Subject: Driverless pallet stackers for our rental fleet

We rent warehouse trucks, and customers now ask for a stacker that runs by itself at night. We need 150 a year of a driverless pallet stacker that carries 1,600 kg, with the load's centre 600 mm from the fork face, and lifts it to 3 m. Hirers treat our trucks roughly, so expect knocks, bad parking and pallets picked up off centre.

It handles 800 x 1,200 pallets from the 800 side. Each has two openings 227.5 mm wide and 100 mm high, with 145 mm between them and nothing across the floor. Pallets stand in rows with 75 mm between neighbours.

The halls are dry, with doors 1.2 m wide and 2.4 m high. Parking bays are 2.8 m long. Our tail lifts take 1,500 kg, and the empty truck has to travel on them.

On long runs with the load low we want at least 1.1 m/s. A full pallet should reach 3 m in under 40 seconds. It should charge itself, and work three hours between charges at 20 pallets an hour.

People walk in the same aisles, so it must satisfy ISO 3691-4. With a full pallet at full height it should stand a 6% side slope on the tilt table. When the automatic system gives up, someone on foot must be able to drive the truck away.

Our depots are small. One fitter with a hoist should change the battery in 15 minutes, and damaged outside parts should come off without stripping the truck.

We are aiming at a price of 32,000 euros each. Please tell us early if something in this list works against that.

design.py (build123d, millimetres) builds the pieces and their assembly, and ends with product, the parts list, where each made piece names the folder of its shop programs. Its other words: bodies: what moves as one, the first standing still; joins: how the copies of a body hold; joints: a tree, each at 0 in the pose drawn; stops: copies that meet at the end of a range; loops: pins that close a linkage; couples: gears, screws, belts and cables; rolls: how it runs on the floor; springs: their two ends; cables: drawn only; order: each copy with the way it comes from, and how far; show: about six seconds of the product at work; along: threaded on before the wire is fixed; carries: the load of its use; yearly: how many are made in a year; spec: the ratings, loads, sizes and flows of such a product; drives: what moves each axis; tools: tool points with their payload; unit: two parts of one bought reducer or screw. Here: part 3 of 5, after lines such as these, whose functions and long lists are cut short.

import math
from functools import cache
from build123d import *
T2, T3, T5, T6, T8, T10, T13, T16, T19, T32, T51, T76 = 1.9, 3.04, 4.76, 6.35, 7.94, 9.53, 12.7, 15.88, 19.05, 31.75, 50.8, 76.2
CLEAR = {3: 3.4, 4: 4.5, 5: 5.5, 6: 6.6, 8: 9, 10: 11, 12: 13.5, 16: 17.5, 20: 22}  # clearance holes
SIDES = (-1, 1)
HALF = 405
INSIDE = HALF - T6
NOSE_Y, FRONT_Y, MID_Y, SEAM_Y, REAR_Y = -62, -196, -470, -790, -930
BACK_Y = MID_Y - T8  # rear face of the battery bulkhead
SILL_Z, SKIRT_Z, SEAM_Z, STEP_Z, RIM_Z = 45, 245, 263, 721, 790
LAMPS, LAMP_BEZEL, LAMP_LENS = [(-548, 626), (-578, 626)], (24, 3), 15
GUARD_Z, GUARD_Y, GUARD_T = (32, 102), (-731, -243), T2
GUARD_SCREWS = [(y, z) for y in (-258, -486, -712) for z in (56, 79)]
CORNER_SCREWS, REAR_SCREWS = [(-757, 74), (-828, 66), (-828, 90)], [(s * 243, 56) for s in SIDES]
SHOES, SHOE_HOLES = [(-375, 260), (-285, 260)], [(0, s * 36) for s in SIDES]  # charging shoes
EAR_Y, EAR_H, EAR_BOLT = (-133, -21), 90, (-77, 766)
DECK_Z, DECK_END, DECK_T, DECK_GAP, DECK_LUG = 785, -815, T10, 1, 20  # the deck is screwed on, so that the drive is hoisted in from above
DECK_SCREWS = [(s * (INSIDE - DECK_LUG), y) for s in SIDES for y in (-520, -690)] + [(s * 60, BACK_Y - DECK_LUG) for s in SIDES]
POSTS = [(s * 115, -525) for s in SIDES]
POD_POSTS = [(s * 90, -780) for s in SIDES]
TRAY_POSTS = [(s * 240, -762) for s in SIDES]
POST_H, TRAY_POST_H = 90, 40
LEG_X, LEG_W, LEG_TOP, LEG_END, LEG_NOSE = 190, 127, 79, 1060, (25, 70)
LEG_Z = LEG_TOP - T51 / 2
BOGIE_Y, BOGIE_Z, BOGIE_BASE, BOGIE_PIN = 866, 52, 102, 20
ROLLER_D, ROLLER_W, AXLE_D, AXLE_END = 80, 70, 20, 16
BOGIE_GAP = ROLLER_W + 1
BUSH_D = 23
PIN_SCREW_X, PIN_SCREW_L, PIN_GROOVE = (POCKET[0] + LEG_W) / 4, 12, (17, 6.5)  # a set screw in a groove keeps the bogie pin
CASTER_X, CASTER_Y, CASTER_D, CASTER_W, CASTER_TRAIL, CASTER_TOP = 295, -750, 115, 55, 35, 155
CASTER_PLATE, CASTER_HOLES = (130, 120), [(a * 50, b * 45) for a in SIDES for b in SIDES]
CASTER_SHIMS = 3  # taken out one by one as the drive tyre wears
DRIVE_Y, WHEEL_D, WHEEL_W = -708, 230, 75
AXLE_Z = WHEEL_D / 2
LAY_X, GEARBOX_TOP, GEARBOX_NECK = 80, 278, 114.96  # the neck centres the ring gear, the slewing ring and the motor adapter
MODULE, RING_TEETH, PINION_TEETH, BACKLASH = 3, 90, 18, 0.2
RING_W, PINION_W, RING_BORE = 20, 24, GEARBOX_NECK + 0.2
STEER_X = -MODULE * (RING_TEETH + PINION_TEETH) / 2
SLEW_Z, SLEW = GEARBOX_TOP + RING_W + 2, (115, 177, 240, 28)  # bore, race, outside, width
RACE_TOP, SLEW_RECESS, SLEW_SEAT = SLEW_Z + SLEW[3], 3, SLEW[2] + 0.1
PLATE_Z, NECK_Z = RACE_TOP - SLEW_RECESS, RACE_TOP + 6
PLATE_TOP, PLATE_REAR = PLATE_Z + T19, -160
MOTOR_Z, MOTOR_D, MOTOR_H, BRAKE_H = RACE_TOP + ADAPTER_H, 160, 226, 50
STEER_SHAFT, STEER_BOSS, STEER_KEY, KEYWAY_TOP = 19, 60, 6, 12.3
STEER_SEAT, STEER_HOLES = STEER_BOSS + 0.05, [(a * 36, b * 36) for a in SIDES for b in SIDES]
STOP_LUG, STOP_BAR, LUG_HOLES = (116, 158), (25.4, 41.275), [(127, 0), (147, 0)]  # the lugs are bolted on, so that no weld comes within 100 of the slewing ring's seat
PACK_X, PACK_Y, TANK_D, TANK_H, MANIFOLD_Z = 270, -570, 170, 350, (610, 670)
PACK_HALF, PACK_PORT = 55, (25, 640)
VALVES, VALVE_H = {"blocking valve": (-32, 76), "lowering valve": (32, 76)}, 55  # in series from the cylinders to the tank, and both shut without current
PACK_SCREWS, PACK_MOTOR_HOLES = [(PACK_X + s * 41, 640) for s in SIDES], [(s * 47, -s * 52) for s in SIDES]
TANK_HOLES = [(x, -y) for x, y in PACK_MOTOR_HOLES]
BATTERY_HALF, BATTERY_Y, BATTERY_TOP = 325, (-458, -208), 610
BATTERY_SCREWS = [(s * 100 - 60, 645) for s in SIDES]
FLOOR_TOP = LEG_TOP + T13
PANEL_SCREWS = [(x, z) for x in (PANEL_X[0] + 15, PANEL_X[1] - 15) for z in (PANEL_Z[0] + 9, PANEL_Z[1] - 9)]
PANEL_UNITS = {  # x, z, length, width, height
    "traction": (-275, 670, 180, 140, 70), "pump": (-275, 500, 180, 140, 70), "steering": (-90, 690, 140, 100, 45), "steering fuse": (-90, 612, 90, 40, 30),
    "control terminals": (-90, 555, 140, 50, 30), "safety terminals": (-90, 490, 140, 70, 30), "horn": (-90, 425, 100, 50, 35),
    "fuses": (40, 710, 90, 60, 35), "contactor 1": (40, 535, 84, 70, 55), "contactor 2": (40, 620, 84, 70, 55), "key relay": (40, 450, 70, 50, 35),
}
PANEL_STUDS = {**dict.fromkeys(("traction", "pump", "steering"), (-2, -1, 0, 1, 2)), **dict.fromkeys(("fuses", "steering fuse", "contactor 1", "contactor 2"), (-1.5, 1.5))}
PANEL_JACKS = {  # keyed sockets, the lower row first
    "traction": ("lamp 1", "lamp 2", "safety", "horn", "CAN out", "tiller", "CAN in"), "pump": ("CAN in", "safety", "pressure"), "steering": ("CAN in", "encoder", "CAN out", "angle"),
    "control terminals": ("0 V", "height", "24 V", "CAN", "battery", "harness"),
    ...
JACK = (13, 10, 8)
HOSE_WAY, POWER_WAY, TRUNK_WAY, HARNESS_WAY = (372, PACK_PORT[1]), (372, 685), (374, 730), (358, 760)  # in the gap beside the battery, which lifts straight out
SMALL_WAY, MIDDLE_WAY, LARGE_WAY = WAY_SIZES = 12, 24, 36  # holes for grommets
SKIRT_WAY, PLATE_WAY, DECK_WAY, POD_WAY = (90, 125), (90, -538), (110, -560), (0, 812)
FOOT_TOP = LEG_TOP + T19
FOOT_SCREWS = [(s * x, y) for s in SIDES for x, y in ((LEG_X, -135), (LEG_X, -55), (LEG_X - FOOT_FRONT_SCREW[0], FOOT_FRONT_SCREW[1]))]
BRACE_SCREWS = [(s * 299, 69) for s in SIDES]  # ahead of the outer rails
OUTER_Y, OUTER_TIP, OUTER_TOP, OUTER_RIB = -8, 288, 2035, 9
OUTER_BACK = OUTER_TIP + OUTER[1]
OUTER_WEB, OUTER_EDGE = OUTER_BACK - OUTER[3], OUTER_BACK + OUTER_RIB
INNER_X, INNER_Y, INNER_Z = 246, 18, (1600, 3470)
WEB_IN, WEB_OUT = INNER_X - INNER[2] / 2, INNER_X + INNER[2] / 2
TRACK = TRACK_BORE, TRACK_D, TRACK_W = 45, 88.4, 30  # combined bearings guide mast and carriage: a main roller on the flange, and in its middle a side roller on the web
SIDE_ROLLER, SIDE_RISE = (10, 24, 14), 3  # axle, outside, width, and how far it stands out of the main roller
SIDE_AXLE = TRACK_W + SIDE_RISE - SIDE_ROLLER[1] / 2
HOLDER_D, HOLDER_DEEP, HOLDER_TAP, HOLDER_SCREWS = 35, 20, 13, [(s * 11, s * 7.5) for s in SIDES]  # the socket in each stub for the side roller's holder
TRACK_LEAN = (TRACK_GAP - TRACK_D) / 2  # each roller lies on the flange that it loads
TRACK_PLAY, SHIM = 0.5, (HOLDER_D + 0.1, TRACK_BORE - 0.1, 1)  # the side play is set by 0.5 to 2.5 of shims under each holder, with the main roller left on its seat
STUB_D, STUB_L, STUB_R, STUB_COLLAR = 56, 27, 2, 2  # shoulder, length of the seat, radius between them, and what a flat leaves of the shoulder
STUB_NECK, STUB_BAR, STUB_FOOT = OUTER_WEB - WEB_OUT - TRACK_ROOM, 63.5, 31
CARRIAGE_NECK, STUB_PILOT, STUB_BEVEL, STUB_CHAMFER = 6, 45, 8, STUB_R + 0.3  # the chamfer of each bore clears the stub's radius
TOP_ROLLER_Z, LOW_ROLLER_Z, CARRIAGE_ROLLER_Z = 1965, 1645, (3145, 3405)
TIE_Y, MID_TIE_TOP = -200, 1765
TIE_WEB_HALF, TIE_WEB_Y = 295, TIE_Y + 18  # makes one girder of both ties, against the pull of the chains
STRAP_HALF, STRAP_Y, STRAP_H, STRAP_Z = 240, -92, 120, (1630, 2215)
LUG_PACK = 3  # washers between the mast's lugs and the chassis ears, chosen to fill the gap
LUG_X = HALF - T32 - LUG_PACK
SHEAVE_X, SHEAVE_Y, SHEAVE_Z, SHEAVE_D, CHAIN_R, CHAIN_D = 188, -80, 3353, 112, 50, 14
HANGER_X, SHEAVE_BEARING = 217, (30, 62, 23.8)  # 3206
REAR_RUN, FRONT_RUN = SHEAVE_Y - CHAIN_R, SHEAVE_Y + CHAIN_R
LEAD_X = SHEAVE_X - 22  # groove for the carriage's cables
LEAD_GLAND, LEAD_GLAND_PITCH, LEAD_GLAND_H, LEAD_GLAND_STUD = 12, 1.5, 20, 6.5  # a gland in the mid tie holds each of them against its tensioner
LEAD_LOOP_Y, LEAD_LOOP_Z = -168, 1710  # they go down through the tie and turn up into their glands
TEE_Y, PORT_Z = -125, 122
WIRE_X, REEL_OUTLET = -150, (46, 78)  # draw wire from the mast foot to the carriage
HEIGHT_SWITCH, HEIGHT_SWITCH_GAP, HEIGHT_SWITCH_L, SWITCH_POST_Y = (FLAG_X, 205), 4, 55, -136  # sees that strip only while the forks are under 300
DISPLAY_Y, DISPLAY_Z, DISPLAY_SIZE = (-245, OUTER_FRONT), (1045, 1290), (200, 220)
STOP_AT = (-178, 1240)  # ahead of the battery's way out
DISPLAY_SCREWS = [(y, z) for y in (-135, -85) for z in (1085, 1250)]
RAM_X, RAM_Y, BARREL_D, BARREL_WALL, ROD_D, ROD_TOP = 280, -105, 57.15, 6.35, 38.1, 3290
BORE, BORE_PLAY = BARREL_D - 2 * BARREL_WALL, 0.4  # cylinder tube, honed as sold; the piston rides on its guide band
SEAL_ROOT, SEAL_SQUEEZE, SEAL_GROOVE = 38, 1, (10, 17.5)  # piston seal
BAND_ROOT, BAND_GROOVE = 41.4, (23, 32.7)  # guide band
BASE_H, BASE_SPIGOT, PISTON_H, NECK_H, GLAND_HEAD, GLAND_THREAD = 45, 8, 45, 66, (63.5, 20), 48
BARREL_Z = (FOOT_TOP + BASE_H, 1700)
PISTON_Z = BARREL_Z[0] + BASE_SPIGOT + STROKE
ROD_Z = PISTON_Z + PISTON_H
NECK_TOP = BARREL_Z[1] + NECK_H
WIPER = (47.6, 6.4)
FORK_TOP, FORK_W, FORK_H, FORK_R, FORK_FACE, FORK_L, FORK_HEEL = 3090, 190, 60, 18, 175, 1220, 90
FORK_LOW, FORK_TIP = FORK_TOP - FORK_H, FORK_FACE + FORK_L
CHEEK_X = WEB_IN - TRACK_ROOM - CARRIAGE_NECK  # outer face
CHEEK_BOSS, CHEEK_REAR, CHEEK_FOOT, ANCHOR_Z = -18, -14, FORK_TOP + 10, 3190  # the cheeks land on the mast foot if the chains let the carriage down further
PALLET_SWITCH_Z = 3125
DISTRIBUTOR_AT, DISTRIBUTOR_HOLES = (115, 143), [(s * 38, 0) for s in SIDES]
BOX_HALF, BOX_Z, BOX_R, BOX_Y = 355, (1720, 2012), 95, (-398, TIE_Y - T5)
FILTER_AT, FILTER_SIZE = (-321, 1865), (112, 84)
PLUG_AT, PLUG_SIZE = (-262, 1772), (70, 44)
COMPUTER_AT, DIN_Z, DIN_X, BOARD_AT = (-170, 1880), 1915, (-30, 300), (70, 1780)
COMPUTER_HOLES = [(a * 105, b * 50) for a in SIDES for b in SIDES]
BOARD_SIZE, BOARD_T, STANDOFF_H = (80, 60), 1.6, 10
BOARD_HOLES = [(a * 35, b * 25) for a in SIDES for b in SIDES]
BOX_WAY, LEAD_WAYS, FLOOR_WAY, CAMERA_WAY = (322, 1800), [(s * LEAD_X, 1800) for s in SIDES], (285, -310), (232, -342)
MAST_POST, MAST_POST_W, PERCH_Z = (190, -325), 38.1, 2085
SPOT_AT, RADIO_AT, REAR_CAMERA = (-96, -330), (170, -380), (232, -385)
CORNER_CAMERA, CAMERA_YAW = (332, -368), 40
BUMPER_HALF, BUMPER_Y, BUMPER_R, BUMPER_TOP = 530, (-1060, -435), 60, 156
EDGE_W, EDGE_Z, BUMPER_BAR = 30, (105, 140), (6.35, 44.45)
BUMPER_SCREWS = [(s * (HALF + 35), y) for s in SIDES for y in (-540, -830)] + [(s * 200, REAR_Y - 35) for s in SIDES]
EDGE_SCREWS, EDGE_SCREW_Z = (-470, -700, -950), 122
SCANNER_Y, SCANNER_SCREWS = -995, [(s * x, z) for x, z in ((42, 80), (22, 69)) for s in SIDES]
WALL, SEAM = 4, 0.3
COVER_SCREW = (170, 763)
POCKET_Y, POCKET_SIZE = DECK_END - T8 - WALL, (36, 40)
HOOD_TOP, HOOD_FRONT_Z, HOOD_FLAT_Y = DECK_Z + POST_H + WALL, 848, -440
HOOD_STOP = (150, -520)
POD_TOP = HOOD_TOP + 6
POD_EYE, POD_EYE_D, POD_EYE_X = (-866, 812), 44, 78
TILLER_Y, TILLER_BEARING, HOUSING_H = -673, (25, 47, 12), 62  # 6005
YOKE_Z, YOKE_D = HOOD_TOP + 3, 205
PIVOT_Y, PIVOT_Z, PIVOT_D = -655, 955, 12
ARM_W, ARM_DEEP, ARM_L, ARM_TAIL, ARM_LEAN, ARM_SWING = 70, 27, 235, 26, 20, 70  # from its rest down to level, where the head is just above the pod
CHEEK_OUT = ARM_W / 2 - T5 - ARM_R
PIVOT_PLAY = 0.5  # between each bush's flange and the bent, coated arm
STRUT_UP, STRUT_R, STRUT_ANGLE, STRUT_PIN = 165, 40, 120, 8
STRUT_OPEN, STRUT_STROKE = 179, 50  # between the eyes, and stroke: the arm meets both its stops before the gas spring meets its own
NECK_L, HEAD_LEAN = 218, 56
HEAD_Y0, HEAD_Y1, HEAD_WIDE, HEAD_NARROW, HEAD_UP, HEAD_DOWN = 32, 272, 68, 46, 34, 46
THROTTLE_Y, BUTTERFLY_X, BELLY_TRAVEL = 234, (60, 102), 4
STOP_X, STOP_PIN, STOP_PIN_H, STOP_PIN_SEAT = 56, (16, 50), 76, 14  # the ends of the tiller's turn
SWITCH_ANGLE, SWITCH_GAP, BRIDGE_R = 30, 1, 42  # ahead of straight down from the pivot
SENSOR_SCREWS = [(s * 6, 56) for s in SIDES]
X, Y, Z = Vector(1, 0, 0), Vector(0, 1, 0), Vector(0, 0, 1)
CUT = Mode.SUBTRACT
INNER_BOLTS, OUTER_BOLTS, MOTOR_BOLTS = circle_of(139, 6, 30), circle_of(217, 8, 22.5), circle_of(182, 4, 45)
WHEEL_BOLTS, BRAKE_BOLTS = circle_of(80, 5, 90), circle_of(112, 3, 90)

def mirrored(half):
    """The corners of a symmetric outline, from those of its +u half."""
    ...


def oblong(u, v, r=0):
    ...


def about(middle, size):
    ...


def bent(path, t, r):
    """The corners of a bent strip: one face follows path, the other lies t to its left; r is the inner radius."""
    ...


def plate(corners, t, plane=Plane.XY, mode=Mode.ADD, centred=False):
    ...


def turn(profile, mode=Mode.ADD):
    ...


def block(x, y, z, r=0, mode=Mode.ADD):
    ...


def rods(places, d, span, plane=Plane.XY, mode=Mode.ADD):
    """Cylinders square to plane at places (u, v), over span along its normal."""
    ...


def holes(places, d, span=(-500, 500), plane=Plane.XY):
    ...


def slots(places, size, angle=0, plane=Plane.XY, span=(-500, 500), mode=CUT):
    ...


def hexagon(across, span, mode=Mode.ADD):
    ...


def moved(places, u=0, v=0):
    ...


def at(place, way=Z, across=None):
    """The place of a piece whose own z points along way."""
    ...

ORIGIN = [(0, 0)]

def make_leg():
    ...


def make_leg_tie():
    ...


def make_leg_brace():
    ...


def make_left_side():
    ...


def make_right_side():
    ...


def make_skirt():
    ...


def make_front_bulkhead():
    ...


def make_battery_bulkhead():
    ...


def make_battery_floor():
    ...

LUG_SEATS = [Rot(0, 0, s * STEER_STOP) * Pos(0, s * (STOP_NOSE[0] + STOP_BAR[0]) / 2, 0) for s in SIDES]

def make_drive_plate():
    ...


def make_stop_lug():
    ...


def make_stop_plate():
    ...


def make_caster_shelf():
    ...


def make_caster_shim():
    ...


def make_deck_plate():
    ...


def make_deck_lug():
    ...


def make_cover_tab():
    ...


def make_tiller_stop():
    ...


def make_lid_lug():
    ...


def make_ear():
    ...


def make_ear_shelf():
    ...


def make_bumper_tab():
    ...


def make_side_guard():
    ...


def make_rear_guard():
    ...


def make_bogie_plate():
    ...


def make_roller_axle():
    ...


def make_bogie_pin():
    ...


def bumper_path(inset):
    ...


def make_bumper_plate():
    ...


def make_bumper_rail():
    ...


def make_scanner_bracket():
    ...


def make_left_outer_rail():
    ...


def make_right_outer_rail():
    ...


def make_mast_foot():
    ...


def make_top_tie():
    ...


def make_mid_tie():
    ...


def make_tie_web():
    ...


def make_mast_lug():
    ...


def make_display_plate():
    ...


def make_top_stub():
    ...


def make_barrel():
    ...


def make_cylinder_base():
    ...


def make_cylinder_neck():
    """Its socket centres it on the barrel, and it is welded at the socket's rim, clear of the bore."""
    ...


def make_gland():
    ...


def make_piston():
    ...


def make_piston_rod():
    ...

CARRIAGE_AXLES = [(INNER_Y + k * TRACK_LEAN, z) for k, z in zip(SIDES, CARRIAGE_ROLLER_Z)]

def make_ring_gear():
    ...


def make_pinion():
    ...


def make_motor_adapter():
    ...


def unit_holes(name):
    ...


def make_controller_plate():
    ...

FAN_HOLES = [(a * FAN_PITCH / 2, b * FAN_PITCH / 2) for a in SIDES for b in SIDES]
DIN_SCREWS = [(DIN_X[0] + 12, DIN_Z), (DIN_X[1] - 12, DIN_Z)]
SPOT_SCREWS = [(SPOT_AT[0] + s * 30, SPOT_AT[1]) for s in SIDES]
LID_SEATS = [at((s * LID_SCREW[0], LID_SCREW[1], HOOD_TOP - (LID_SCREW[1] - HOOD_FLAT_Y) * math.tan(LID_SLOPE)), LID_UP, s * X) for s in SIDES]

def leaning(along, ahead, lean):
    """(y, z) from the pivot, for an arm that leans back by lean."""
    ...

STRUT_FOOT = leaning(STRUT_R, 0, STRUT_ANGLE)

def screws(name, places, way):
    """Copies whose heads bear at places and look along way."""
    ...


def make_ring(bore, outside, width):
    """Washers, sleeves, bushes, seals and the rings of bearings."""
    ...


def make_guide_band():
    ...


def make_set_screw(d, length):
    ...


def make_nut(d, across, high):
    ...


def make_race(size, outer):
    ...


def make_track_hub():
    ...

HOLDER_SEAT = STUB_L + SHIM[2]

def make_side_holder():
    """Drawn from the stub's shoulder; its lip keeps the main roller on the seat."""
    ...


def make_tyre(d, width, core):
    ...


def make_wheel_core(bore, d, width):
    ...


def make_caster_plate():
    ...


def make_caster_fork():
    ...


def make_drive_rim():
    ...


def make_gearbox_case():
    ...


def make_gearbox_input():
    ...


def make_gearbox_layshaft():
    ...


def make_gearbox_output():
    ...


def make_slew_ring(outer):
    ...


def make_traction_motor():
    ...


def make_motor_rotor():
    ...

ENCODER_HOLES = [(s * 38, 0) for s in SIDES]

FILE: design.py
@cache
def make_brake():
    with BuildPart() as brake:
        turn([(20, 0), (64, 0), (64, BRAKE_H), (11, BRAKE_H), (11, 14.3), (46, 14.3), (46, 6), (20, 6)])
        holes(BRAKE_BOLTS, CLEAR[6])
        holes(ENCODER_HOLES, 4, (BRAKE_H - 10, BRAKE_H))
    return brake.part


@cache
def make_motor_encoder():
    with BuildPart() as encoder:
        block((-45, 45), (-9, 9), (0, 3), 5)
        rods(ORIGIN, 58, (0, 32))
        holes(ORIGIN, 20.2, (0, 27))
        holes(ENCODER_HOLES, CLEAR[4])
    return encoder.part


PINION_Z, STEER_PLUG_Z, STEER_JACK_Z = GEARBOX_TOP - 1, 190, 228


@cache
def make_steering_motor():
    low = PINION_Z + PINION_W + 3 - PLATE_TOP
    with BuildPart() as motor:
        rods(ORIGIN, STEER_BOSS, (low, 0))
        block((-44, 44), (-44, 44), (0, 12), 7)
        rods(ORIGIN, 76, (12, 100))
        block((-30, 30), (-30, 30), (100, 215), 8)
        block((-14, 14), (30, 44), about(STEER_PLUG_Z, 30), 2)  # plug for the three phases
        rods(ORIGIN, 56, (215, 240))  # encoder and its socket
        block((-36, -26), about(0, JACK[0]), about(STEER_JACK_Z, JACK[1]))
        holes(ORIGIN, 25.1, (low, low + 30))
        holes(ORIGIN, 34, (low + 20, low + 30))
        holes(STEER_HOLES, CLEAR[6], (0, 12))
    return motor.part


@cache
def make_steering_output():
    top = PINION_W + 3
    with BuildPart() as shaft:
        turn([(0, 0.4), (STEER_SHAFT / 2, 0.4), (STEER_SHAFT / 2, PINION_W), (12.5, PINION_W), (12.5, top + 20.1), (16.5, top + 20.1), (16.5, top + 29.9), (0, top + 29.9)])
        block((STEER_SHAFT / 2 - 3.5, STEER_SHAFT), about(0, STEER_KEY), (2, 22), mode=CUT)
        holes(ORIGIN, 6, (0, 18))
    return shaft.part


@cache
def make_box(length, width, height, r=0):
    with BuildPart() as box:
        block(about(0, length), about(0, width), (0, height), r)
    return box.part


@cache
def make_barrel_sensor(d, length):
    with BuildPart() as sensor:
        rods(ORIGIN, d, (-length, 0))
        rods(ORIGIN, 0.6 * d, (-length - 8, -length))
    return sensor.part


@cache
def make_pack_manifold():
    front = BACK_Y - PACK_Y
    with BuildPart() as manifold:
        block(about(0, 2 * PACK_HALF), (-60, front), MANIFOLD_Z, 3)
        rods(VALVES.values(), 30, (MANIFOLD_Z[1], MANIFOLD_Z[1] + VALVE_H))
        rods([(-20, PACK_PORT[1])], 22, (PACK_HALF, PACK_HALF + 25), Plane.YZ)  # relief valve
        rods([PACK_PORT], 19, (PACK_HALF, PACK_HALF + 6), Plane.YZ)  # port M14 x 1.5
        holes([(0, PACK_PORT[1])], 14, (-PACK_HALF, 16 - PACK_HALF), Plane.YZ)  # gauge port M14 x 1.5
        rods(ORIGIN, 70, (MANIFOLD_Z[0] - 80, MANIFOLD_Z[0]))  # gear pump
        rods(ORIGIN, 18, (MANIFOLD_Z[0] - TANK_H + 30, MANIFOLD_Z[0]))  # suction pipe
        holes([(x - PACK_X, z) for x, z in PACK_SCREWS], 10, (-front, 22 - front), Plane.XZ)
        holes(PACK_MOTOR_HOLES, 6, (MANIFOLD_Z[1] - 16, MANIFOLD_Z[1]))
        holes(TANK_HOLES, CLEAR[6], MANIFOLD_Z)
        holes(TANK_HOLES, 11, (MANIFOLD_Z[1] - 8, MANIFOLD_Z[1]))
    return manifold.part


@cache
def make_pressure_sensor():
    with BuildPart() as sensor:
        rods(ORIGIN, 14, (-12, 0))
        hexagon(22, (0, 9))
        rods(ORIGIN, 21, (9, 22))
        rods(ORIGIN, 12, (22, 30))
    return sensor.part

@cache
def make_pack_tank():
    r = TANK_D / 2
    with BuildPart() as tank:
        block((-55, 55), (-60, 60), (-10, 0), 4)
        holes(ORIGIN, 92)
        holes(TANK_HOLES, 6)
        turn([(0, -TANK_H), (r, -TANK_H, 20), (r, -14, 12), (52, -14), (52, 0), (46, 0), (46, -16), (r - 2, -16, 10), (r - 2, 2 - TANK_H, 18), (0, 2 - TANK_H)])
        rods([(0, -72)], 20, (-15.5, 12))  # filler and breather
    return tank.part


@cache
def make_pack_motor():
    with BuildPart() as motor:
        block((-55, 55), (-60, 60), (0, 10), 4)
        turn([(0, 10), (55, 10), (62, 20), (62, 180, 12), (0, 180)])
        rods([(s * 14, 60) for s in SIDES], 8, (-78, -55), Plane.YZ)
        holes(PACK_MOTOR_HOLES, CLEAR[6], (0, 10))
    return motor.part


SOCKET_X, SOCKET_Y, SOCKET_W, SOCKET_L, SOCKET_DEEP, PLUG_GRIP = -281, -380, 58, 60, 30, 0.04


@cache
def make_battery():
    with BuildPart() as battery:
        block(about(0, 2 * BATTERY_HALF), BATTERY_Y, (FLOOR_TOP, BATTERY_TOP), 6)
        block(about(SOCKET_X, SOCKET_W), about(SOCKET_Y, SOCKET_L), (BATTERY_TOP - SOCKET_DEEP, BATTERY_TOP), 4, CUT)
        block((-190, 70), (MID_Y, MID_Y + 40), (BATTERY_TOP, BATTERY_TOP + 6))
        block((-190, 70), (MID_Y, MID_Y + 6), (BATTERY_TOP, BATTERY_TOP + 52))
        holes(BATTERY_SCREWS, CLEAR[8], plane=Plane.XZ)
        for s in SIDES:  # lifting eyes
            plate([(s * 170, BATTERY_TOP), (s * 230, BATTERY_TOP), (s * 230, BATTERY_TOP + 55, 25), (s * 170, BATTERY_TOP + 55, 25)], 8, Plane.XZ.offset(310))
            holes([(s * 200, BATTERY_TOP + 28)], 28, plane=Plane.XZ)
    return battery.part


@cache
def make_battery_plug():
    with BuildPart() as plug:
        block((-322, -240), (-420, -340), (BATTERY_TOP, BATTERY_TOP + 45), 4)
        block((-324, -312), (-346, -324), (BATTERY_TOP, BATTERY_TOP + 110), 5)  # handle
        block(about(SOCKET_X, SOCKET_W + PLUG_GRIP), about(SOCKET_Y, SOCKET_L + PLUG_GRIP), (BATTERY_TOP - SOCKET_DEEP, BATTERY_TOP), 4)
    return plug.part


def jacks(places, face):
    """Sockets, each with the rib that keys its plug."""
    for u, v in places:
        block(about(u, JACK[0]), about(v, JACK[1]), (face, face + JACK[2]), 1)
        block(about(u, 3), (v, v + JACK[1] / 2 + 1.5), (face, face + JACK[2]))


def in_rows(uses, columns, pitch):
    """The place of each socket, in rows about the middle."""
    rows = math.ceil(len(uses) / columns)
    return {use: ((k % columns - (columns - 1) / 2) * pitch[0], (k // columns - (rows - 1) / 2) * pitch[1] if rows > 1 else pitch[1] / 2) for k, use in enumerate(uses)}


def panel_jacks(name):
    uses = PANEL_JACKS[name]
    return in_rows(uses, max(math.ceil(len(uses) / 2), 1), (20, PANEL_UNITS[name][3] - 22))


@cache
def make_panel_unit(name):
    length, width, height = PANEL_UNITS[name][2:]
    with BuildPart() as unit:
        block(about(0, length), about(0, width), (0, 6), 4)
        block(about(0, length - 34), about(0, width - 4), (6, height - 10), 6)
        for k in PANEL_STUDS.get(name, ()):
            rods([(k * (length - 50) / 4, 0)], 9, (height - 10, height))
        jacks(panel_jacks(name).values(), height - 10)
        holes([(s * (length / 2 - 8), 0) for s in SIDES], CLEAR[5])
    return unit.part


@cache
def make_panel_device(d, bezel, high, deep):
    """The body of a lamp, key switch or button: bezel above z = 0, threaded barrel below."""
    with BuildPart() as body:
        turn([(0, -deep), (d / 2, -deep), (d / 2, 0), (bezel / 2, 0), (bezel / 2, high, 1), (0, high)])
    return body.part


@cache
def make_status_lamp():
    with BuildPart() as lamp:
        add(make_panel_device(16, *LAMP_BEZEL, 30))
        holes(ORIGIN, LAMP_LENS, (1, LAMP_BEZEL[1]))
    return lamp.part


@cache
def make_lamp_lens():
    with BuildPart() as lens:
        rods(ORIGIN, LAMP_LENS, (1, LAMP_BEZEL[1]))
    return lens.part


@cache
def make_stop_head():
    with BuildPart() as head:
        turn([(0, 11), (9, 11), (9, 20), (20, 20), (20, 39, 10), (0, 39)])
    return head.part


@cache
def make_shoe_block():
    with BuildPart() as shoe:
        block((-40, 40), (-46, 46), (0, 14), 8)
        holes(SHOE_HOLES, CLEAR[6])
    return shoe.part


@cache
def make_edge_carrier():
    with BuildPart() as carrier:
        plate(bent(bumper_path(EDGE_W - 8), 8, BUMPER_R - EDGE_W), EDGE_Z[1] - EDGE_Z[0], Plane.XY.offset(EDGE_Z[0]))
        holes([(y, EDGE_SCREW_Z) for y in EDGE_SCREWS], 5, (-600, 600), Plane.YZ)
    return carrier.part


@cache
def make_safety_edge():
    with BuildPart() as edge:
        plate(bent(bumper_path(0), EDGE_W - 8, BUMPER_R - EDGE_W + 8), EDGE_Z[1] - EDGE_Z[0], Plane.XY.offset(EDGE_Z[0]))
        rim = [e for e in edge.edges() if e.bounding_box().size.Z < 1 and e.center().Y < BUMPER_Y[1] - 1]
        fillet([e for e in rim if abs(e.center().X) > BUMPER_HALF - 19 or e.center().Y < BUMPER_Y[0] + 1], 13)
    return edge.part


@cache
def make_lidar_base(size, height, places):
    with BuildPart() as base:
        block(about(0, size), about(0, size), (0, height), 7)
        holes(places, 4, (0, 10))
    return base.part


@cache
def make_lidar_head(d, height, brim):
    with BuildPart() as head:
        turn([(0, 0), (d / 2 - 3, 0), (d / 2, height - 6), (brim / 2, height - 6), (brim / 2, height, 3), (0, height)])
    return head.part


@cache
def make_depth_camera():
    with BuildPart() as camera:
        rods(ORIGIN, 24, (-12, 0))
        block((-68, 68), (-14, 22), (-48, -12), 6)
        for x in [s * (12 + 8 * k) for s in SIDES for k in range(6)]:  # cooling fins
            block(about(x, 4), (14, 22), (-48, -12), mode=CUT)
        holes(ORIGIN, 6, (-12, 0))
    return camera.part


@cache
def make_radio():
    with BuildPart() as radio:
        rods(ORIGIN, 12, (0, 28))
        plate(oblong((-43, 43), (28, 54), 8), 28, Plane.XZ, centred=True)
        slots([(12 * k, 41) for k in range(-2, 3)], (11, 5), 90, Plane.XZ, (13, 14))  # signal windows
        holes(ORIGIN, 6, (0, 12))
    return radio.part


@cache
def make_spot_lamp():
    with BuildPart() as lamp:
        block((-42, 42), (-16, 16), (0, 8), 4)
        plate([(-42, 8), (42, 8), (46, 50), (-46, 50)], 20, Plane.XZ, centred=True)
        plate(oblong((-52, 52), (24, 90), 26), 76, Plane.XZ, centred=True)
        holes(moved(SPOT_SCREWS, -SPOT_AT[0], -SPOT_AT[1]), 5, (0, 8))
        holes(ORIGIN, SMALL_WAY + 1, (0, 8))
    return lamp.part


@cache
def make_lens(length, width, thick):
    with BuildPart() as lens:
        slots(ORIGIN, (length, width), span=(0, thick), mode=Mode.ADD)
    return lens.part


@cache
def make_tapped_case(length, width, height, places, d):
    with BuildPart() as case:
        block(about(0, length), about(0, width), (0, height), 8)
        holes(places, d, (0, 2.5 * d))
    return case.part


@cache
def make_fan():
    with BuildPart() as fan:
        block((-40, 40), (-40, 40), (0, 25), 4)
        holes(ORIGIN, 76)
        rods(ORIGIN, 32, (2, 25))
        for k in range(7):
            plate([(14, -3), (37, -8), (37, 8), (14, 3)], 1.2, Plane(Rot(0, 0, k * 360 / 7) * Pos(0, 0, 11) * Rot(35, 0, 0)))
        block((-39, 39), (-2, 2), (22, 25))
        holes(FAN_HOLES, 4)
    return fan.part


@cache
def make_filter():
    length, width = FILTER_SIZE
    with BuildPart() as grille:
        block(about(0, length), about(0, width), (0, 3), 3)
        block(about(0, length - 12), about(0, width - 12), (-6, 0), 2)
        slots([(k * 9, 0) for k in range(-5, 6)], (width - 22, 3.5), 90)
    return grille.part


@cache
def make_blanking_plug():
    with BuildPart() as plug:
        slots(ORIGIN, PLUG_SIZE, span=(0, 2), mode=Mode.ADD)
        slots(ORIGIN, (PLUG_SIZE[0] - 8, PLUG_SIZE[1] - 8), span=(-6, 0), mode=Mode.ADD)
    return plug.part


COMPUTER_JACKS = {"12 V": 20, "Ethernet": 40, "CAN": 60, "spot": 80}  # along its underside


@cache
def make_computer():
    with BuildPart() as computer:
        block((-113, 113), (-62, 62), (0, 3), 4)
        block((-95, 95), (-62, 62), (3, 48), 4)
        for k in range(-7, 8):
            block(about(12 * k, 3), (-60, 60), (48, 58))
        for x in COMPUTER_JACKS.values():
            block(about(x, JACK[0]), (-62 - JACK[2], -62), about(30, JACK[1]))
        holes(COMPUTER_HOLES, CLEAR[4])
    return computer.part


@cache
def make_din_rail():  # EN 60715, 35 x 7.5
    with BuildPart() as rail:
        plate(mirrored([(13.5, 0), (13.5, 6.5), (17.5, 6.5), (17.5, 7.5), (12.5, 7.5), (12.5, 1)]), DIN_X[1] - DIN_X[0], Plane.YZ.offset(DIN_X[0]))
        holes(moved(DIN_SCREWS, 0, -DIN_Z), CLEAR[4])
    return rail.part


DIN_UNITS = {"Safety controller": (45, 90, 110, 110), "Ethernet switch": (122, 56, 110, 90), "Converter": (174, 40, 110, 100), "Terminal row": (236, 76, 64, 64)}  # x, width, height, depth
DIN_JACKS = {
    "Safety controller": ("Ethernet", "forks", "mast stop", "speed harness", "harness", "supply"),
    "Ethernet switch": ("computer", "camera 1", "camera 2", "pallet camera", "scanner", "display", "safety", "spare 1", "spare 2", "lidar", "radio", "camera 3", "supply"),
    "Converter": ("12 V", "supply"),
    "Terminal row": ("CAN", "board", "spare", "harness", "Safety controller", "Ethernet switch", "spare 2", "Converter"),
}


def din_jacks(name):
    return in_rows(DIN_JACKS[name], DIN_UNITS[name][1] // 17, (17, 15))


@cache
def make_din_unit(name):
    width, height, depth = DIN_UNITS[name][1:]
    with BuildPart() as unit:
        plate(mirrored([(17.5, 7.5), (17.5, 6.5), (17, 6.5), (17.5, 4), (height / 2, 4), (height / 2, depth - 22), (height / 2 - 14, depth - 22), (height / 2 - 14, depth, 2)]), width, Plane.YZ, centred=True)
        jacks(din_jacks(name).values(), depth)
    return unit.part


@cache
def make_interface_board():
    with BuildPart() as board:
        block(about(0, BOARD_SIZE[0]), about(0, BOARD_SIZE[1]), (0, BOARD_T))
        holes(BOARD_HOLES, 3.2)
    return board.part


@cache
def make_distributor():
    with BuildPart() as hub:
        block((-45, 45), (-14, 14), (0, 6), 6)
        block((-31, 31), (-14, 14), (6, 18), 3)
        rods([(k * 15, 0) for k in (-1.5, -0.5, 0.5, 1.5)], 12, (18, 28))
        holes(DISTRIBUTOR_HOLES, CLEAR[4])
    return hub.part


@cache
def make_wire_reel():
    with BuildPart() as reel:
        block((-50, 50), (-20, 20), (0, 4), 4)
        block((-30, 30), (-35, 35), (0, 70), 8)
        block((-7, 7), (30, REEL_OUTLET[0] + 4), (40, REEL_OUTLET[1]), 3)
        holes([(s * 42, 0) for s in SIDES], CLEAR[5])
    return reel.part


@cache
def make_tee():
    port = PORT_Z - FOOT_TOP
    with BuildPart() as tee:
        block((-16, 16), (-28, 28), (0, 6), 4)
        block((-16, 16), (-12, 12), (6, port + 14))
        rods([(0, port)], 17, (-32, 32), Plane.YZ)
        rods(ORIGIN, 17, (port + 14, port + 30))
        holes([(0, port)], 8, plane=Plane.YZ)
        holes(ORIGIN, 7, (port, 100))
        holes([(0, s * 21) for s in SIDES], CLEAR[6])
    return tee.part


@cache
def make_burst_valve():
    with BuildPart() as valve:
        rods(ORIGIN, 14, (-12, 32))
        hexagon(19, (0, 20))
        holes(ORIGIN, 6)
    return valve.part


ANCHOR_NUT, ANCHOR_STUD, ADJUSTING_STUD, ANCHOR_HEAD, TENSIONER_H = 10.8, 66, 100, 32, 70
ANCHOR_SLOT_X, ANCHOR_SLOT = 5, 5.2  # each slot takes a pair of the BL544 chain's inner plates


@cache
def make_chain_anchor(stud):
    with BuildPart() as anchor:
        rods(ORIGIN, 12, (-stud, 0))
        rods(ORIGIN, 22, (0, ANCHOR_HEAD))
        for s in SIDES:
            block(about(s * ANCHOR_SLOT_X, ANCHOR_SLOT), (-12, 12), (10, ANCHOR_HEAD), mode=CUT)
        rods([(0, 22)], 5.95, (-11, 11), Plane.YZ)
    return anchor.part


@cache
def make_tensioner():
    with BuildPart() as case:
        rods(ORIGIN, 12, (-16, 0))
        rods(ORIGIN, 15, (0, TENSIONER_H))
        hexagon(15, (TENSIONER_H - 12, TENSIONER_H))
        holes(ORIGIN, 7)
    return case.part


@cache
def make_cable_gland():
    with BuildPart() as gland:
        rods(ORIGIN, LEAD_GLAND, (-LEAD_GLAND_STUD, LEAD_GLAND_H))
        hexagon(15, (0, 4))
        hexagon(15, (8, LEAD_GLAND_H - 3))
        holes(ORIGIN, 6)
    return gland.part


@cache
def make_flanged_bush():
    flange = ARM_W / 2 - T5 - CHEEK_OUT - PIVOT_PLAY
    with BuildPart() as bush:
        turn([(6.03, -T8), (7, -T8), (7, 0), (10, 0), (10, flange), (6.03, flange)])
    return bush.part


STRUT_L = math.dist(STRUT_FOOT, leaning(STRUT_UP, 0, ARM_LEAN))
STRUT_SPARE = STRUT_OPEN - STRUT_L


@cache
def make_strut_tube():
    with BuildPart() as tube:
        rods(ORIGIN, 16, about(0, 9), Plane.YZ)
        rods(ORIGIN, 8, (4, 14))
        rods(ORIGIN, 18, (14, 108))
        holes(ORIGIN, 8.1, (17, 108))
        holes(ORIGIN, STRUT_PIN + 0.1, plane=Plane.YZ)
    return tube.part


@cache
def make_strut_rod():
    with BuildPart() as rod:
        rods([(0, STRUT_L)], 16, about(0, 9), Plane.YZ)
        rods(ORIGIN, 8, (20 + STRUT_STROKE - STRUT_SPARE, STRUT_L - 4))
        holes([(0, STRUT_L)], STRUT_PIN + 0.1, plane=Plane.YZ)
    return rod.part


@cache
def make_angle_sensor():
    with BuildPart() as sensor:
        block((-10, 10), (20, 46), (-20, 0), 2)
        block((-12, 12), (44, 64), (-4, 0), 2)
        holes(SENSOR_SCREWS, CLEAR[4])
    return sensor.part


@cache
def make_throttle_case():
    with BuildPart() as case:
        block((-7, 7), (-7, 7), (-57, 57))
        rods(ORIGIN, 22, (-46, 46))
        holes(ORIGIN, 10.06)
    return case.part


def mirrored_z(half):
    return [*half, *((r, -z) for r, z in reversed(half))]


@cache
def make_throttle_shaft():
    collar, end = BUTTERFLY_X[0] - 0.2, BUTTERFLY_X[1] - 4
    with BuildPart() as shaft:
        turn(mirrored_z([(0, end), (5, end), (5, collar), (6.5, collar), (6.5, 57.1), (5, 57.1)]))
        for span in ((collar, end), (-end, -collar)):
            block((4, 6), (-5, 5), span, mode=CUT)
            block((-6, -4), (-5, 5), span, mode=CUT)
        for span in ((end - 12, end), (-end, 12 - end)):
            holes(ORIGIN, 4, span)
    return shaft.part


@cache
def make_belly_switch():
    with BuildPart() as switch:
        turn([(0, -25), (10, -25), (10, -3.2), (8, -3.2), (8, 0), (10, 0), (10, 2), (5.15, 2), (5.15, -11 - BELLY_TRAVEL), (0, -11 - BELLY_TRAVEL)])
    return switch.part


# ---- Where the pieces stand ----
def flipped(side, z):
    """A flat piece drawn for the +x side, turned over for the other."""
    return Pos(0, 0, z) * Rot(0, 90 - 90 * side, 0)


def facing(side, x, y, z):
    """An upright piece drawn for the +x side, turned round for the other."""
    return Pos(side * x, y, z) * Rot(0, 0, 90 - 90 * side)


def on_z(places, z, x=0, y=0):
    return [(u + x, v + y, z) for u, v in places]


def on_y(places, y):
    return [(u, y, v) for u, v in places]


def on_x(places, x):
    return [(x, u, v) for u, v in places]


def point(place, x=0, y=0, z=0):
    return [round(v, 3) for v in (place * Pos(x, y, z)).position]


DRIVE = Pos(0, DRIVE_Y, 0)
AXLE = at((0, DRIVE_Y, AXLE_Z), X, Y)
BRAKE_Z = MOTOR_Z + MOTOR_H
TILLER = Pos(0, TILLER_Y, DECK_Z)
PIVOT = Pos(0, PIVOT_Y, PIVOT_Z)
ARM, BRIDGE = PIVOT * Rot(ARM_LEAN, 0, 0), PIVOT * Rot(SWITCH_ANGLE, 0, 0)
HEAD = at(point(ARM, z=NECK_L), (0, *leaning(0, 1, HEAD_LEAN)), -X)
STRUT_TOP, STRUT_BOTTOM = point(ARM, z=STRUT_UP), point(PIVOT, 0, *STRUT_FOOT)
STRUT_WAY = (Vector(STRUT_BOTTOM) - Vector(STRUT_TOP)).normalized()
THROTTLE = HEAD * at((0, THROTTLE_Y, 0), -X, Z)
BELLY = HEAD * at((0, HEAD_Y1, 0), Y)
LOAD_AXLES = [(s * LEG_X, BOGIE_Y + k * BOGIE_BASE / 2, ROLLER_D / 2) for s in SIDES for k in SIDES]
CASTER_AXLES = [(s * CASTER_X, CASTER_Y + CASTER_TRAIL, CASTER_D / 2) for s in SIDES]
TOP_STUBS = [at((s * OUTER_WEB, INNER_Y - TRACK_LEAN, TOP_ROLLER_Z), -s * X, Y) for s in SIDES]
LOW_STUBS = [at((s * WEB_OUT, OUTER_Y - TRACK_LEAN, LOW_ROLLER_Z), s * X, -Y) for s in SIDES]
CARRIAGE_STUBS = [at(p, s * X, Y) for s in SIDES for p in on_x(CARRIAGE_AXLES, s * CHEEK_X)]
TRACK_ROLLERS = [place * Pos(0, 0, neck) for stubs, neck in ((TOP_STUBS + LOW_STUBS, STUB_NECK), (CARRIAGE_STUBS, CARRIAGE_NECK)) for place in stubs]
HEIGHT_EYE = at(*on_y([HEIGHT_SWITCH], STRAP_Y - T3 - HEIGHT_SWITCH_GAP), Y)
SHEAVE_PINS = [at((s * HANGER_X, SHEAVE_Y, SHEAVE_Z), -s * X) for s in SIDES]
ANCHOR_SEATS = [(s * SHEAVE_X, REAR_RUN, MID_TIE_TOP, T32) for s in SIDES] + [(s * SHEAVE_X, FRONT_RUN, ANCHOR_Z + T19, T19) for s in SIDES]  # x, y, top and thickness of the plate
ANCHOR_RISE = ANCHOR_NUT + 4
CAMERAS = [Pos(s * CORNER_CAMERA[0], CORNER_CAMERA[1], BOX_Z[0]) * Rot(0, 0, s * CAMERA_YAW) for s in SIDES] + [Pos(*REAR_CAMERA, PERCH_Z)]
STOPS = [(at((OUTER_EDGE + T5, *STOP_AT), X), T5), (at((*HOOD_STOP, HOOD_TOP)), WALL)]  # place, panel
POD_DEVICES = [at((s * POD_EYE_X, *POD_EYE), s * X) for s in SIDES]
COVER_WASHER, POD_SEATS = (6.4, 18, 1.6), [at(p) for p in on_z(POD_POSTS, POD_TOP)]
COVER_SEATS = [at(p) for p in on_z(POSTS, HOOD_TOP) + on_z(TRAY_POSTS, DECK_Z + TRAY_POST_H + WALL)] + [at((s * COVER_SCREW[0], POCKET_Y, COVER_SCREW[1]), -Y) for s in SIDES] + LID_SEATS
LID_FEET = [seat * Pos(0, 0, -WALL - POST_H) for seat in LID_SEATS]
PHOTOCELLS = [((s * LEG_X, FORK_TIP, FORK_TOP - 35), T5) for s in SIDES] + [((0, FORK_FACE, PALLET_SWITCH_Z), T16)]  # place, wall
GROMMETS = {  # the wall, a point on its face, and the way that this looks
    "Small grommet": [("Yoke disc", (0, TILLER_Y, YOKE_Z + T6), Z), ("Box shell", (*SPOT_AT, BOX_Z[1] - T3), -Z), ("Box shell", (*CAMERA_WAY, BOX_Z[1] - T3), -Z),
                      *[("Box floor", (s * FLOOR_WAY[0], FLOOR_WAY[1], BOX_Z[0] + T3), Z) for s in SIDES], *[("Mid tie", (s * LEAD_X, LEAD_LOOP_Y, MID_TIE_TOP - T32), -Z) for s in SIDES]],
    "Middle grommet": [*[("Box back", p, -Y) for p in on_y(LEAD_WAYS, BOX_Y[1])], *[("Tie web", p, Y) for p in on_y(LEAD_WAYS, TIE_WEB_Y)],
                       ("Box shell", (*MAST_POST, BOX_Z[1] - T3), -Z), ("Sensor plate", (*MAST_POST, PERCH_Z + T5), Z), ("Deck plate", (*DECK_WAY, DECK_Z), Z),
                       ("Drive plate", (*PLATE_WAY, PLATE_TOP), Z), ("Skirt", *on_y([SKIRT_WAY], REAR_Y + T6), Y), *[("Right side", p, -X) for p in on_x(SHOES, INSIDE)]],
    "Large grommet": [("Box back", *on_y([BOX_WAY], BOX_Y[1]), -Y), *[("Front bulkhead", p, Y) for p in on_y([HOSE_WAY, HARNESS_WAY], FRONT_Y)], *[("Battery bulkhead", p, Y) for p in on_y([HOSE_WAY, POWER_WAY, TRUNK_WAY], MID_Y)]],
}
PANEL_FACE = BACK_Y - T6
SCANNER_HOLES = tuple((s * 20, 0) for s in SIDES)
DISPLAY_MIDDLE = (-48, 1167)
DISPLAY_HOLES = tuple(moved(DISPLAY_SCREWS, -DISPLAY_MIDDLE[0], -DISPLAY_MIDDLE[1]))
EYE_HOLES = tuple((s * 55, 0) for s in SIDES)


def wall_place(x, y, z):
    """On a wall that looks toward -y."""
    return at((x, y, z), -Y, X)


def on_panel(name):
    return wall_place(PANEL_UNITS[name][0], PANEL_FACE, PANEL_UNITS[name][1])


if __name__ == "__main__":
    assembly = Compound(children=[
        *[Pos(s * LEG_X, 0, LEG_Z) * make_leg() for s in SIDES],  # Leg
        Pos(0, 0, LEG_Z) * make_leg_tie(),  # Leg tie-1
        *[flipped(s, LEG_Z) * make_leg_brace() for s in SIDES],  # Leg brace
        Pos(T6 / 2 - HALF, 0, 0) * make_left_side(),  # Left side-1
        Pos(HALF - T6 / 2, 0, 0) * make_right_side(),  # Right side-1
        Pos() * make_skirt(),  # Skirt-1
        Pos(0, FRONT_Y, 0) * make_front_bulkhead(),  # Front bulkhead-1
        Pos(0, MID_Y, 0) * make_battery_bulkhead(),  # Battery bulkhead-1
        Pos(0, 0, LEG_TOP) * make_battery_floor(),  # Battery floor-1
        Pos(0, DRIVE_Y, PLATE_Z) * make_drive_plate(),  # Drive plate-1
        *[DRIVE * seat * Pos(0, 0, PLATE_TOP) * make_stop_lug() for seat in LUG_SEATS],  # Stop lug
        *screws("Lug bolt", [point(DRIVE * seat, *p, PLATE_TOP + STOP_BAR[1]) for seat in LUG_SEATS for p in LUG_HOLES], Z),  # Lug bolt
        *[flipped(s, CASTER_TOP + CASTER_SHIMS * T3 + T16 / 2) * make_caster_shelf() for s in SIDES],  # Caster shelf
        *[Pos(s * CASTER_X, CASTER_Y, CASTER_TOP + k * T3) * make_caster_shim() for s in SIDES for k in range(CASTER_SHIMS)],  # Caster shim
        Pos(0, 0, DECK_Z - DECK_T) * make_deck_plate(),  # Deck plate-1
        *[Pos(x, y, DECK_Z - DECK_T) * Rot(0, 0, 90 if y > BACK_Y - 2 * DECK_LUG else 180 * (x < 0)) * make_deck_lug() for x, y in DECK_SCREWS],  # Deck lug
        *screws("Deck screw", on_z(DECK_SCREWS, DECK_Z), Z),  # Deck screw
        *[Pos(s * COVER_SCREW[0], DECK_END, COVER_SCREW[1]) * make_cover_tab() for s in SIDES],  # Cover tab
        *[TILLER * Pos(s * STOP_X, 0, 0) * make_tiller_stop() for s in SIDES],  # Tiller stop
        *[place * make_lid_lug() for place in LID_FEET],  # Lid lug
        *[Pos(s * (HALF - T32 / 2), 0, 0) * make_ear() for s in SIDES],  # Ear
        *[flipped(s, STEP_Z - T13 / 2) * make_ear_shelf() for s in SIDES],  # Ear shelf
        *[Pos(x, y, BUMPER_TOP - T5 - T13) * Rot(0, 0, -90 if y < REAR_Y else 180 * (x < 0)) * make_bumper_tab() for x, y in BUMPER_SCREWS],  # Bumper tab
        *[Pos(s * (HALF + GUARD_T / 2), 0, 0) * make_side_guard() for s in SIDES],  # Side guard
        Pos() * make_rear_guard(),  # Rear guard-1
        *[c for s in SIDES for c in screws("Guard screw", on_x(GUARD_SCREWS + CORNER_SCREWS, s * (HALF + GUARD_T)), s * X)] + screws("Guard screw", on_y(REAR_SCREWS, REAR_Y - GUARD_T), -Y),  # Guard screw
        *[Pos(s * LEG_X + k * (BOGIE_GAP + T8) / 2, BOGIE_Y, BOGIE_Z) * make_bogie_plate() for s in SIDES for k in SIDES],  # Bogie plate
        *[at((s * LEG_X + k * BOGIE_GAP / 2, BOGIE_Y, BOGIE_Z), k * X) * make_ring(BOGIE_PIN + 0.02, BUSH_D, T8) for s in SIDES for k in SIDES],  # Bogie bush
        *[at((s * LEG_X, BOGIE_Y, BOGIE_Z), X) * make_bogie_pin() for s in SIDES],  # Bogie pin
        *[Pos(s * LEG_X + PIN_SCREW_X, BOGIE_Y, BOGIE_Z + PIN_GROOVE[0] / 2 + PIN_SCREW_L) * make_set_screw(6, PIN_SCREW_L) for s in SIDES],  # Pin screw
        *[at(p, X) * make_roller_axle() for p in LOAD_AXLES],  # Roller axle
        *[at(p, X) * make_wheel_core(AXLE_D, 56, ROLLER_W) for p in LOAD_AXLES],  # Load roller core
        *[at(p, X) * make_tyre(ROLLER_D, ROLLER_W, 56) for p in LOAD_AXLES],  # Load roller tyre
        *[Pos(s * CASTER_X, CASTER_Y, 0) * make_caster_plate() for s in SIDES],  # Caster plate
        *[Pos(s * CASTER_X, CASTER_Y, 0) * make_caster_fork() for s in SIDES],  # Caster fork
        *[at(p, X) * make_wheel_core(15.06, 85, CASTER_W) for p in CASTER_AXLES],  # Caster core
        *[at(p, X) * make_tyre(CASTER_D, CASTER_W, 85) for p in CASTER_AXLES],  # Caster tyre
        *[c for s in SIDES for c in screws("Caster bolt", on_z(CASTER_HOLES, CASTER_TOP - 10, s * CASTER_X, CASTER_Y), -Z)],  # Caster bolt
        DRIVE * make_gearbox_case(),  # Gearbox case-1
        DRIVE * make_gearbox_input(),  # Gearbox input-1
        DRIVE * Pos(LAY_X, 0, 0) * make_gearbox_layshaft(),  # Gearbox layshaft-1
        AXLE * make_gearbox_output(),  # Gearbox output-1
        *[AXLE * Pos(0, 0, z) * make_ring(40.06, 68, 15) for z in (32, 94)],  # Gearbox taper bearing
        AXLE * Pos(0, 0, 24.5) * make_ring(40.06, 68, 7),  # Gearbox lip seal-1
        AXLE * make_drive_rim(),  # Drive rim-1
        AXLE * make_tyre(WHEEL_D, WHEEL_W, 190),  # Drive tyre-1
        *screws("Wheel bolt", [point(AXLE, u, v, -4) for u, v in WHEEL_BOLTS], -X),  # Wheel bolt
        Pos(0, DRIVE_Y, GEARBOX_TOP) * make_ring_gear(),  # Ring gear-1
        Pos(0, DRIVE_Y, SLEW_Z) * make_slew_ring(False),  # Slewing inner ring-1
        Pos(0, DRIVE_Y, SLEW_Z) * make_slew_ring(True),  # Slewing outer ring-1

        *screws("Outer ring bolt", on_z(OUTER_BOLTS, PLATE_TOP, 0, DRIVE_Y), Z),  # Outer ring bolt
        Pos(0, DRIVE_Y, RACE_TOP) * make_motor_adapter(),  # Motor adapter-1
        *screws("Inner ring bolt", on_z(INNER_BOLTS, RACE_TOP + 8, 0, DRIVE_Y), Z),  # Inner ring bolt
        Pos(0, DRIVE_Y, MOTOR_Z) * make_traction_motor(),  # Traction motor-1
        Pos(0, DRIVE_Y, MOTOR_Z) * make_motor_rotor(),  # Motor rotor-1
        *screws("Motor bolt", on_z(MOTOR_BOLTS[1:3], MOTOR_Z + 12, 0, DRIVE_Y), Z),  # Motor bolt
        Pos(0, DRIVE_Y, MOTOR_Z + 12) * Rot(0, 0, -90) * make_stop_plate(),  # Stop plate-1
        *screws("Stop bolt", on_z(MOTOR_BOLTS[::3], MOTOR_Z + 12 + T10, 0, DRIVE_Y), Z),  # Stop bolt
        Pos(0, DRIVE_Y, BRAKE_Z) * make_brake(),  # Brake-1
        Pos(0, DRIVE_Y, BRAKE_Z + 6.15) * make_ring(20, 90, 8),  # Brake disc-1
        *screws("Brake screw", on_z(BRAKE_BOLTS, BRAKE_Z + BRAKE_H, 0, DRIVE_Y), Z),  # Brake screw
        Pos(0, DRIVE_Y, BRAKE_Z + BRAKE_H) * make_motor_encoder(),  # Motor encoder-1
        *screws("Encoder screw", on_z(ENCODER_HOLES, BRAKE_Z + BRAKE_H + 3, 0, DRIVE_Y), Z),  # Encoder screw
        Pos(STEER_X, DRIVE_Y, PLATE_TOP) * make_steering_motor(),  # Steering motor-1
        Pos(STEER_X, DRIVE_Y, PINION_Z) * Rot(0, 0, 180 / PINION_TEETH) * make_steering_output(),  # Steering output-1
        Pos(STEER_X, DRIVE_Y, PINION_Z) * Rot(0, 0, 180 / PINION_TEETH) * make_pinion(),  # Pinion-1
        Pos(STEER_X, DRIVE_Y, PINION_Z + 2) * Rot(0, 0, 180 / PINION_TEETH) * Pos(STEER_SHAFT / 2 - 0.5, 0, 0) * make_box(STEER_KEY, STEER_KEY, 20),  # Pinion key-1
        Pos(STEER_X, DRIVE_Y, PINION_Z - 3) * make_ring(6.4, 28, 3),  # Pinion washer-1
        *screws("Pinion screw", [(STEER_X, DRIVE_Y, PINION_Z - 3)], -Z),  # Pinion screw
        *screws("Steering screw", on_z(STEER_HOLES, PLATE_TOP + 12, STEER_X, DRIVE_Y), Z),  # Steering screw
        BRIDGE * Pos(0, 0, -BRIDGE_R) * make_nut(8, 13, 4),  # Switch nut-1
        Pos(0, BACK_Y, 0) * make_controller_plate(),  # Controller plate-1
        *screws("Panel screw", on_y(PANEL_SCREWS, PANEL_FACE), -Y),  # Panel screw
        on_panel("traction") * make_panel_unit("traction"),  # Traction controller-1
        on_panel("pump") * make_panel_unit("pump"),  # Pump controller-1
        on_panel("steering") * make_panel_unit("steering"),  # Steering controller-1
        *[on_panel(f"contactor {k}") * make_panel_unit("contactor 1") for k in (1, 2)],  # Main contactor
        on_panel("key relay") * make_panel_unit("key relay"),  # Key relay-1
        on_panel("control terminals") * make_panel_unit("control terminals"),  # Control terminals-1
        on_panel("safety terminals") * make_panel_unit("safety terminals"),  # Safety terminals-1
        on_panel("fuses") * make_panel_unit("fuses"),  # Fuse block-1
        on_panel("horn") * make_panel_unit("horn"),  # Horn-1
        on_panel("steering fuse") * make_panel_unit("steering fuse"),  # Steering fuse-1
        *screws("Unit screw", on_y([p for name in PANEL_UNITS for p in unit_holes(name)], PANEL_FACE - 6), -Y),  # Unit screw
        Pos(PACK_X, PACK_Y, 0) * make_pack_manifold(),  # Pack manifold-1
        at((PACK_X - PACK_HALF, PACK_Y, PACK_PORT[1]), -X) * make_pressure_sensor(),  # Pressure sensor-1
        Pos(PACK_X, PACK_Y, MANIFOLD_Z[0]) * make_pack_tank(),  # Pack tank-1
        Pos(PACK_X, PACK_Y, MANIFOLD_Z[1]) * make_pack_motor(),  # Pack motor-1
        *screws("Tank screw", on_z(TANK_HOLES, MANIFOLD_Z[1] - 8, PACK_X, PACK_Y), Z),  # Tank screw
        *screws("Pack screw", on_z(PACK_MOTOR_HOLES, MANIFOLD_Z[1] + 10, PACK_X, PACK_Y), Z),  # Pack screw
        *screws("Pack bolt", on_y(PACK_SCREWS, MID_Y), Y),  # Pack bolt
        Pos() * make_battery(),  # Battery-1
        Pos() * make_battery_plug(),  # Battery plug-1
        *screws("Battery bolt", on_y(BATTERY_SCREWS, MID_Y + 6), Y),  # Battery bolt
        *[at(p, -X) * make_status_lamp() for p in on_x(LAMPS, -HALF)],  # Status lamp
        *[at(p, -X) * make_lamp_lens() for p in on_x(LAMPS, -HALF)],  # Status lamp lens
        *[at(p, X) * make_nut(16, 19, 4) for p in on_x(LAMPS, -INSIDE)],  # Status lamp nut
        *[at(p, X, Y) * make_shoe_block() for p in on_x(SHOES, HALF)],  # Charging block
        *[at(p, X, Y) * make_box(60, 50, 8, 4) for p in on_x(SHOES, HALF + 14)],  # Charging shoe
        *screws("Shoe screw", on_x([p for shoe in SHOES for p in moved(SHOE_HOLES, *shoe)], HALF + 14), X),  # Shoe screw
        Pos(0, 0, BUMPER_TOP - T5) * make_bumper_plate(),  # Bumper plate-1
        Pos(0, 0, BUMPER_TOP - T5) * make_bumper_rail(),  # Bumper rail-1
        Pos() * make_edge_carrier(),  # Edge carrier-1
        Pos() * make_safety_edge(),  # Safety edge-1
        *[c for s in SIDES for c in screws("Edge screw", [(s * (BUMPER_HALF - EDGE_W - BUMPER_BAR[0]), y, EDGE_SCREW_Z) for y in EDGE_SCREWS], -s * X)],  # Edge screw
        *screws("Bumper screw", on_z(BUMPER_SCREWS, BUMPER_TOP), Z),  # Bumper screw
        Pos() * make_scanner_bracket(),  # Scanner bracket-1
        *screws("Bracket screw", on_y(SCANNER_SCREWS, REAR_Y - GUARD_T - T3), -Y),  # Bracket screw
        Pos(0, SCANNER_Y, GUARD_Z[0] + T3) * make_lidar_base(62, 34, SCANNER_HOLES),  # Low scanner-1
        Pos(0, SCANNER_Y, GUARD_Z[0] + T3 + 34) * make_lidar_head(48, 33, 54),  # Low scanner head-1
        *screws("Scanner screw", on_z(SCANNER_HOLES, GUARD_Z[0], 0, SCANNER_Y), -Z),  # Scanner screw
        Pos(0, 0, LEG_TOP) * make_mast_foot(),  # Mast foot-1
        facing(-1, OUTER_BACK, OUTER_Y, FOOT_TOP) * make_left_outer_rail(),  # Left outer rail-1
        facing(1, OUTER_BACK, OUTER_Y, FOOT_TOP) * make_right_outer_rail(),  # Right outer rail-1
        Pos(0, 0, OUTER_TOP - T32) * make_top_tie(),  # Top tie-1
        Pos(0, 0, MID_TIE_TOP - T32) * make_mid_tie(),  # Mid tie-1
        Pos(0, TIE_WEB_Y, 0) * make_tie_web(),  # Tie web-1
        *[flipped(s, EAR_BOLT[1]) * make_mast_lug() for s in SIDES],  # Mast lug
        *[at((s * x, *EAR_BOLT), s * X) * make_ring(21, 37, LUG_PACK) for x in (HALF, LUG_X) for s in SIDES],  # Mast washer
        *[c for s in SIDES for c in screws("Mast bolt", [(s * (HALF + LUG_PACK), *EAR_BOLT)], s * X)],  # Mast bolt
        *screws("Foot bolt", on_z(FOOT_SCREWS + BRACE_SCREWS, FOOT_TOP), Z),  # Foot bolt
        Pos(OUTER_EDGE, 0, 0) * make_display_plate(),  # Display plate-1
        at((OUTER_EDGE + T5, *DISPLAY_MIDDLE), X, Y) * make_tapped_case(*DISPLAY_SIZE, 36, DISPLAY_HOLES, 4),  # Display-1
        at((OUTER_EDGE + T5 + 36, *DISPLAY_MIDDLE), X, Y) * make_box(150, 190, 1),  # Display glass-1
        *screws("Display screw", on_x(DISPLAY_SCREWS, OUTER_EDGE), -X),  # Display screw
        *[place * make_panel_device(22, 29.5, 11, 45) for place, _ in STOPS],  # Stop button
        *[place * make_stop_head() for place, _ in STOPS],  # Stop button head
        *[place * Pos(0, 0, -t - 6) * make_nut(22, 27, 6) for place, t in STOPS],  # Stop button nut
        *[place * make_top_stub() for place in TOP_STUBS],  # Top stub
        *[c for s in SIDES for c in screws("Stub bolt", [(s * OUTER_BACK, INNER_Y - TRACK_LEAN, TOP_ROLLER_Z)], s * X)],  # Stub bolt
        *[place * make_track_hub() for place in TRACK_ROLLERS],  # Track roller hub
        *[place * make_race(TRACK, True) for place in TRACK_ROLLERS],  # Track roller
        *[place * Pos(0, 0, STUB_L) * make_ring(*SHIM) for place in TRACK_ROLLERS],  # Roller shim
        *[place * make_side_holder() for place in TRACK_ROLLERS],  # Side roller holder
        *[place * at((0, 0, SIDE_AXLE), X) * make_wheel_core(*SIDE_ROLLER) for place in TRACK_ROLLERS],  # Side roller
        *[place * c for place in TRACK_ROLLERS for c in screws("Holder screw", on_z(HOLDER_SCREWS, HOLDER_SEAT), Z)],  # Holder screw
        *[facing(s, RAM_X, RAM_Y, FOOT_TOP) * Rot(0, 0, 180) * make_cylinder_base() for s in SIDES],  # Cylinder base
        *[Pos(s * RAM_X, RAM_Y, LEG_TOP - 4) * make_ring(8.4, 32, 4) for s in SIDES],  # Base washer
        *screws("Base bolt", [(s * RAM_X, RAM_Y, LEG_TOP - 4) for s in SIDES], -Z),  # Base bolt
        *[Pos(s * RAM_X, RAM_Y, BARREL_Z[0]) * make_barrel() for s in SIDES],  # Cylinder barrel
        *[Pos(s * RAM_X, RAM_Y, BARREL_Z[1]) * make_cylinder_neck() for s in SIDES],  # Cylinder neck
        *[Pos(s * RAM_X, RAM_Y, NECK_TOP) * make_gland() for s in SIDES],  # Gland
        *[Pos(s * RAM_X, RAM_Y, NECK_TOP + GLAND_HEAD[1] - WIPER[1]) * make_ring(ROD_D, *WIPER) for s in SIDES],  # Rod wiper
        *[Pos(s * RAM_X, RAM_Y, PISTON_Z) * make_piston() for s in SIDES],  # Piston
        *[Pos(s * RAM_X, RAM_Y, PISTON_Z + SEAL_GROOVE[0] + 0.25) * make_ring(SEAL_ROOT, BORE + SEAL_SQUEEZE, 7) for s in SIDES],  # Piston seal
        *[Pos(s * RAM_X, RAM_Y, PISTON_Z + BAND_GROOVE[0] + 0.1) * make_guide_band() for s in SIDES],  # Guide band
        *[Pos(s * RAM_X, RAM_Y, ROD_Z) * make_piston_rod() for s in SIDES],  # Piston rod
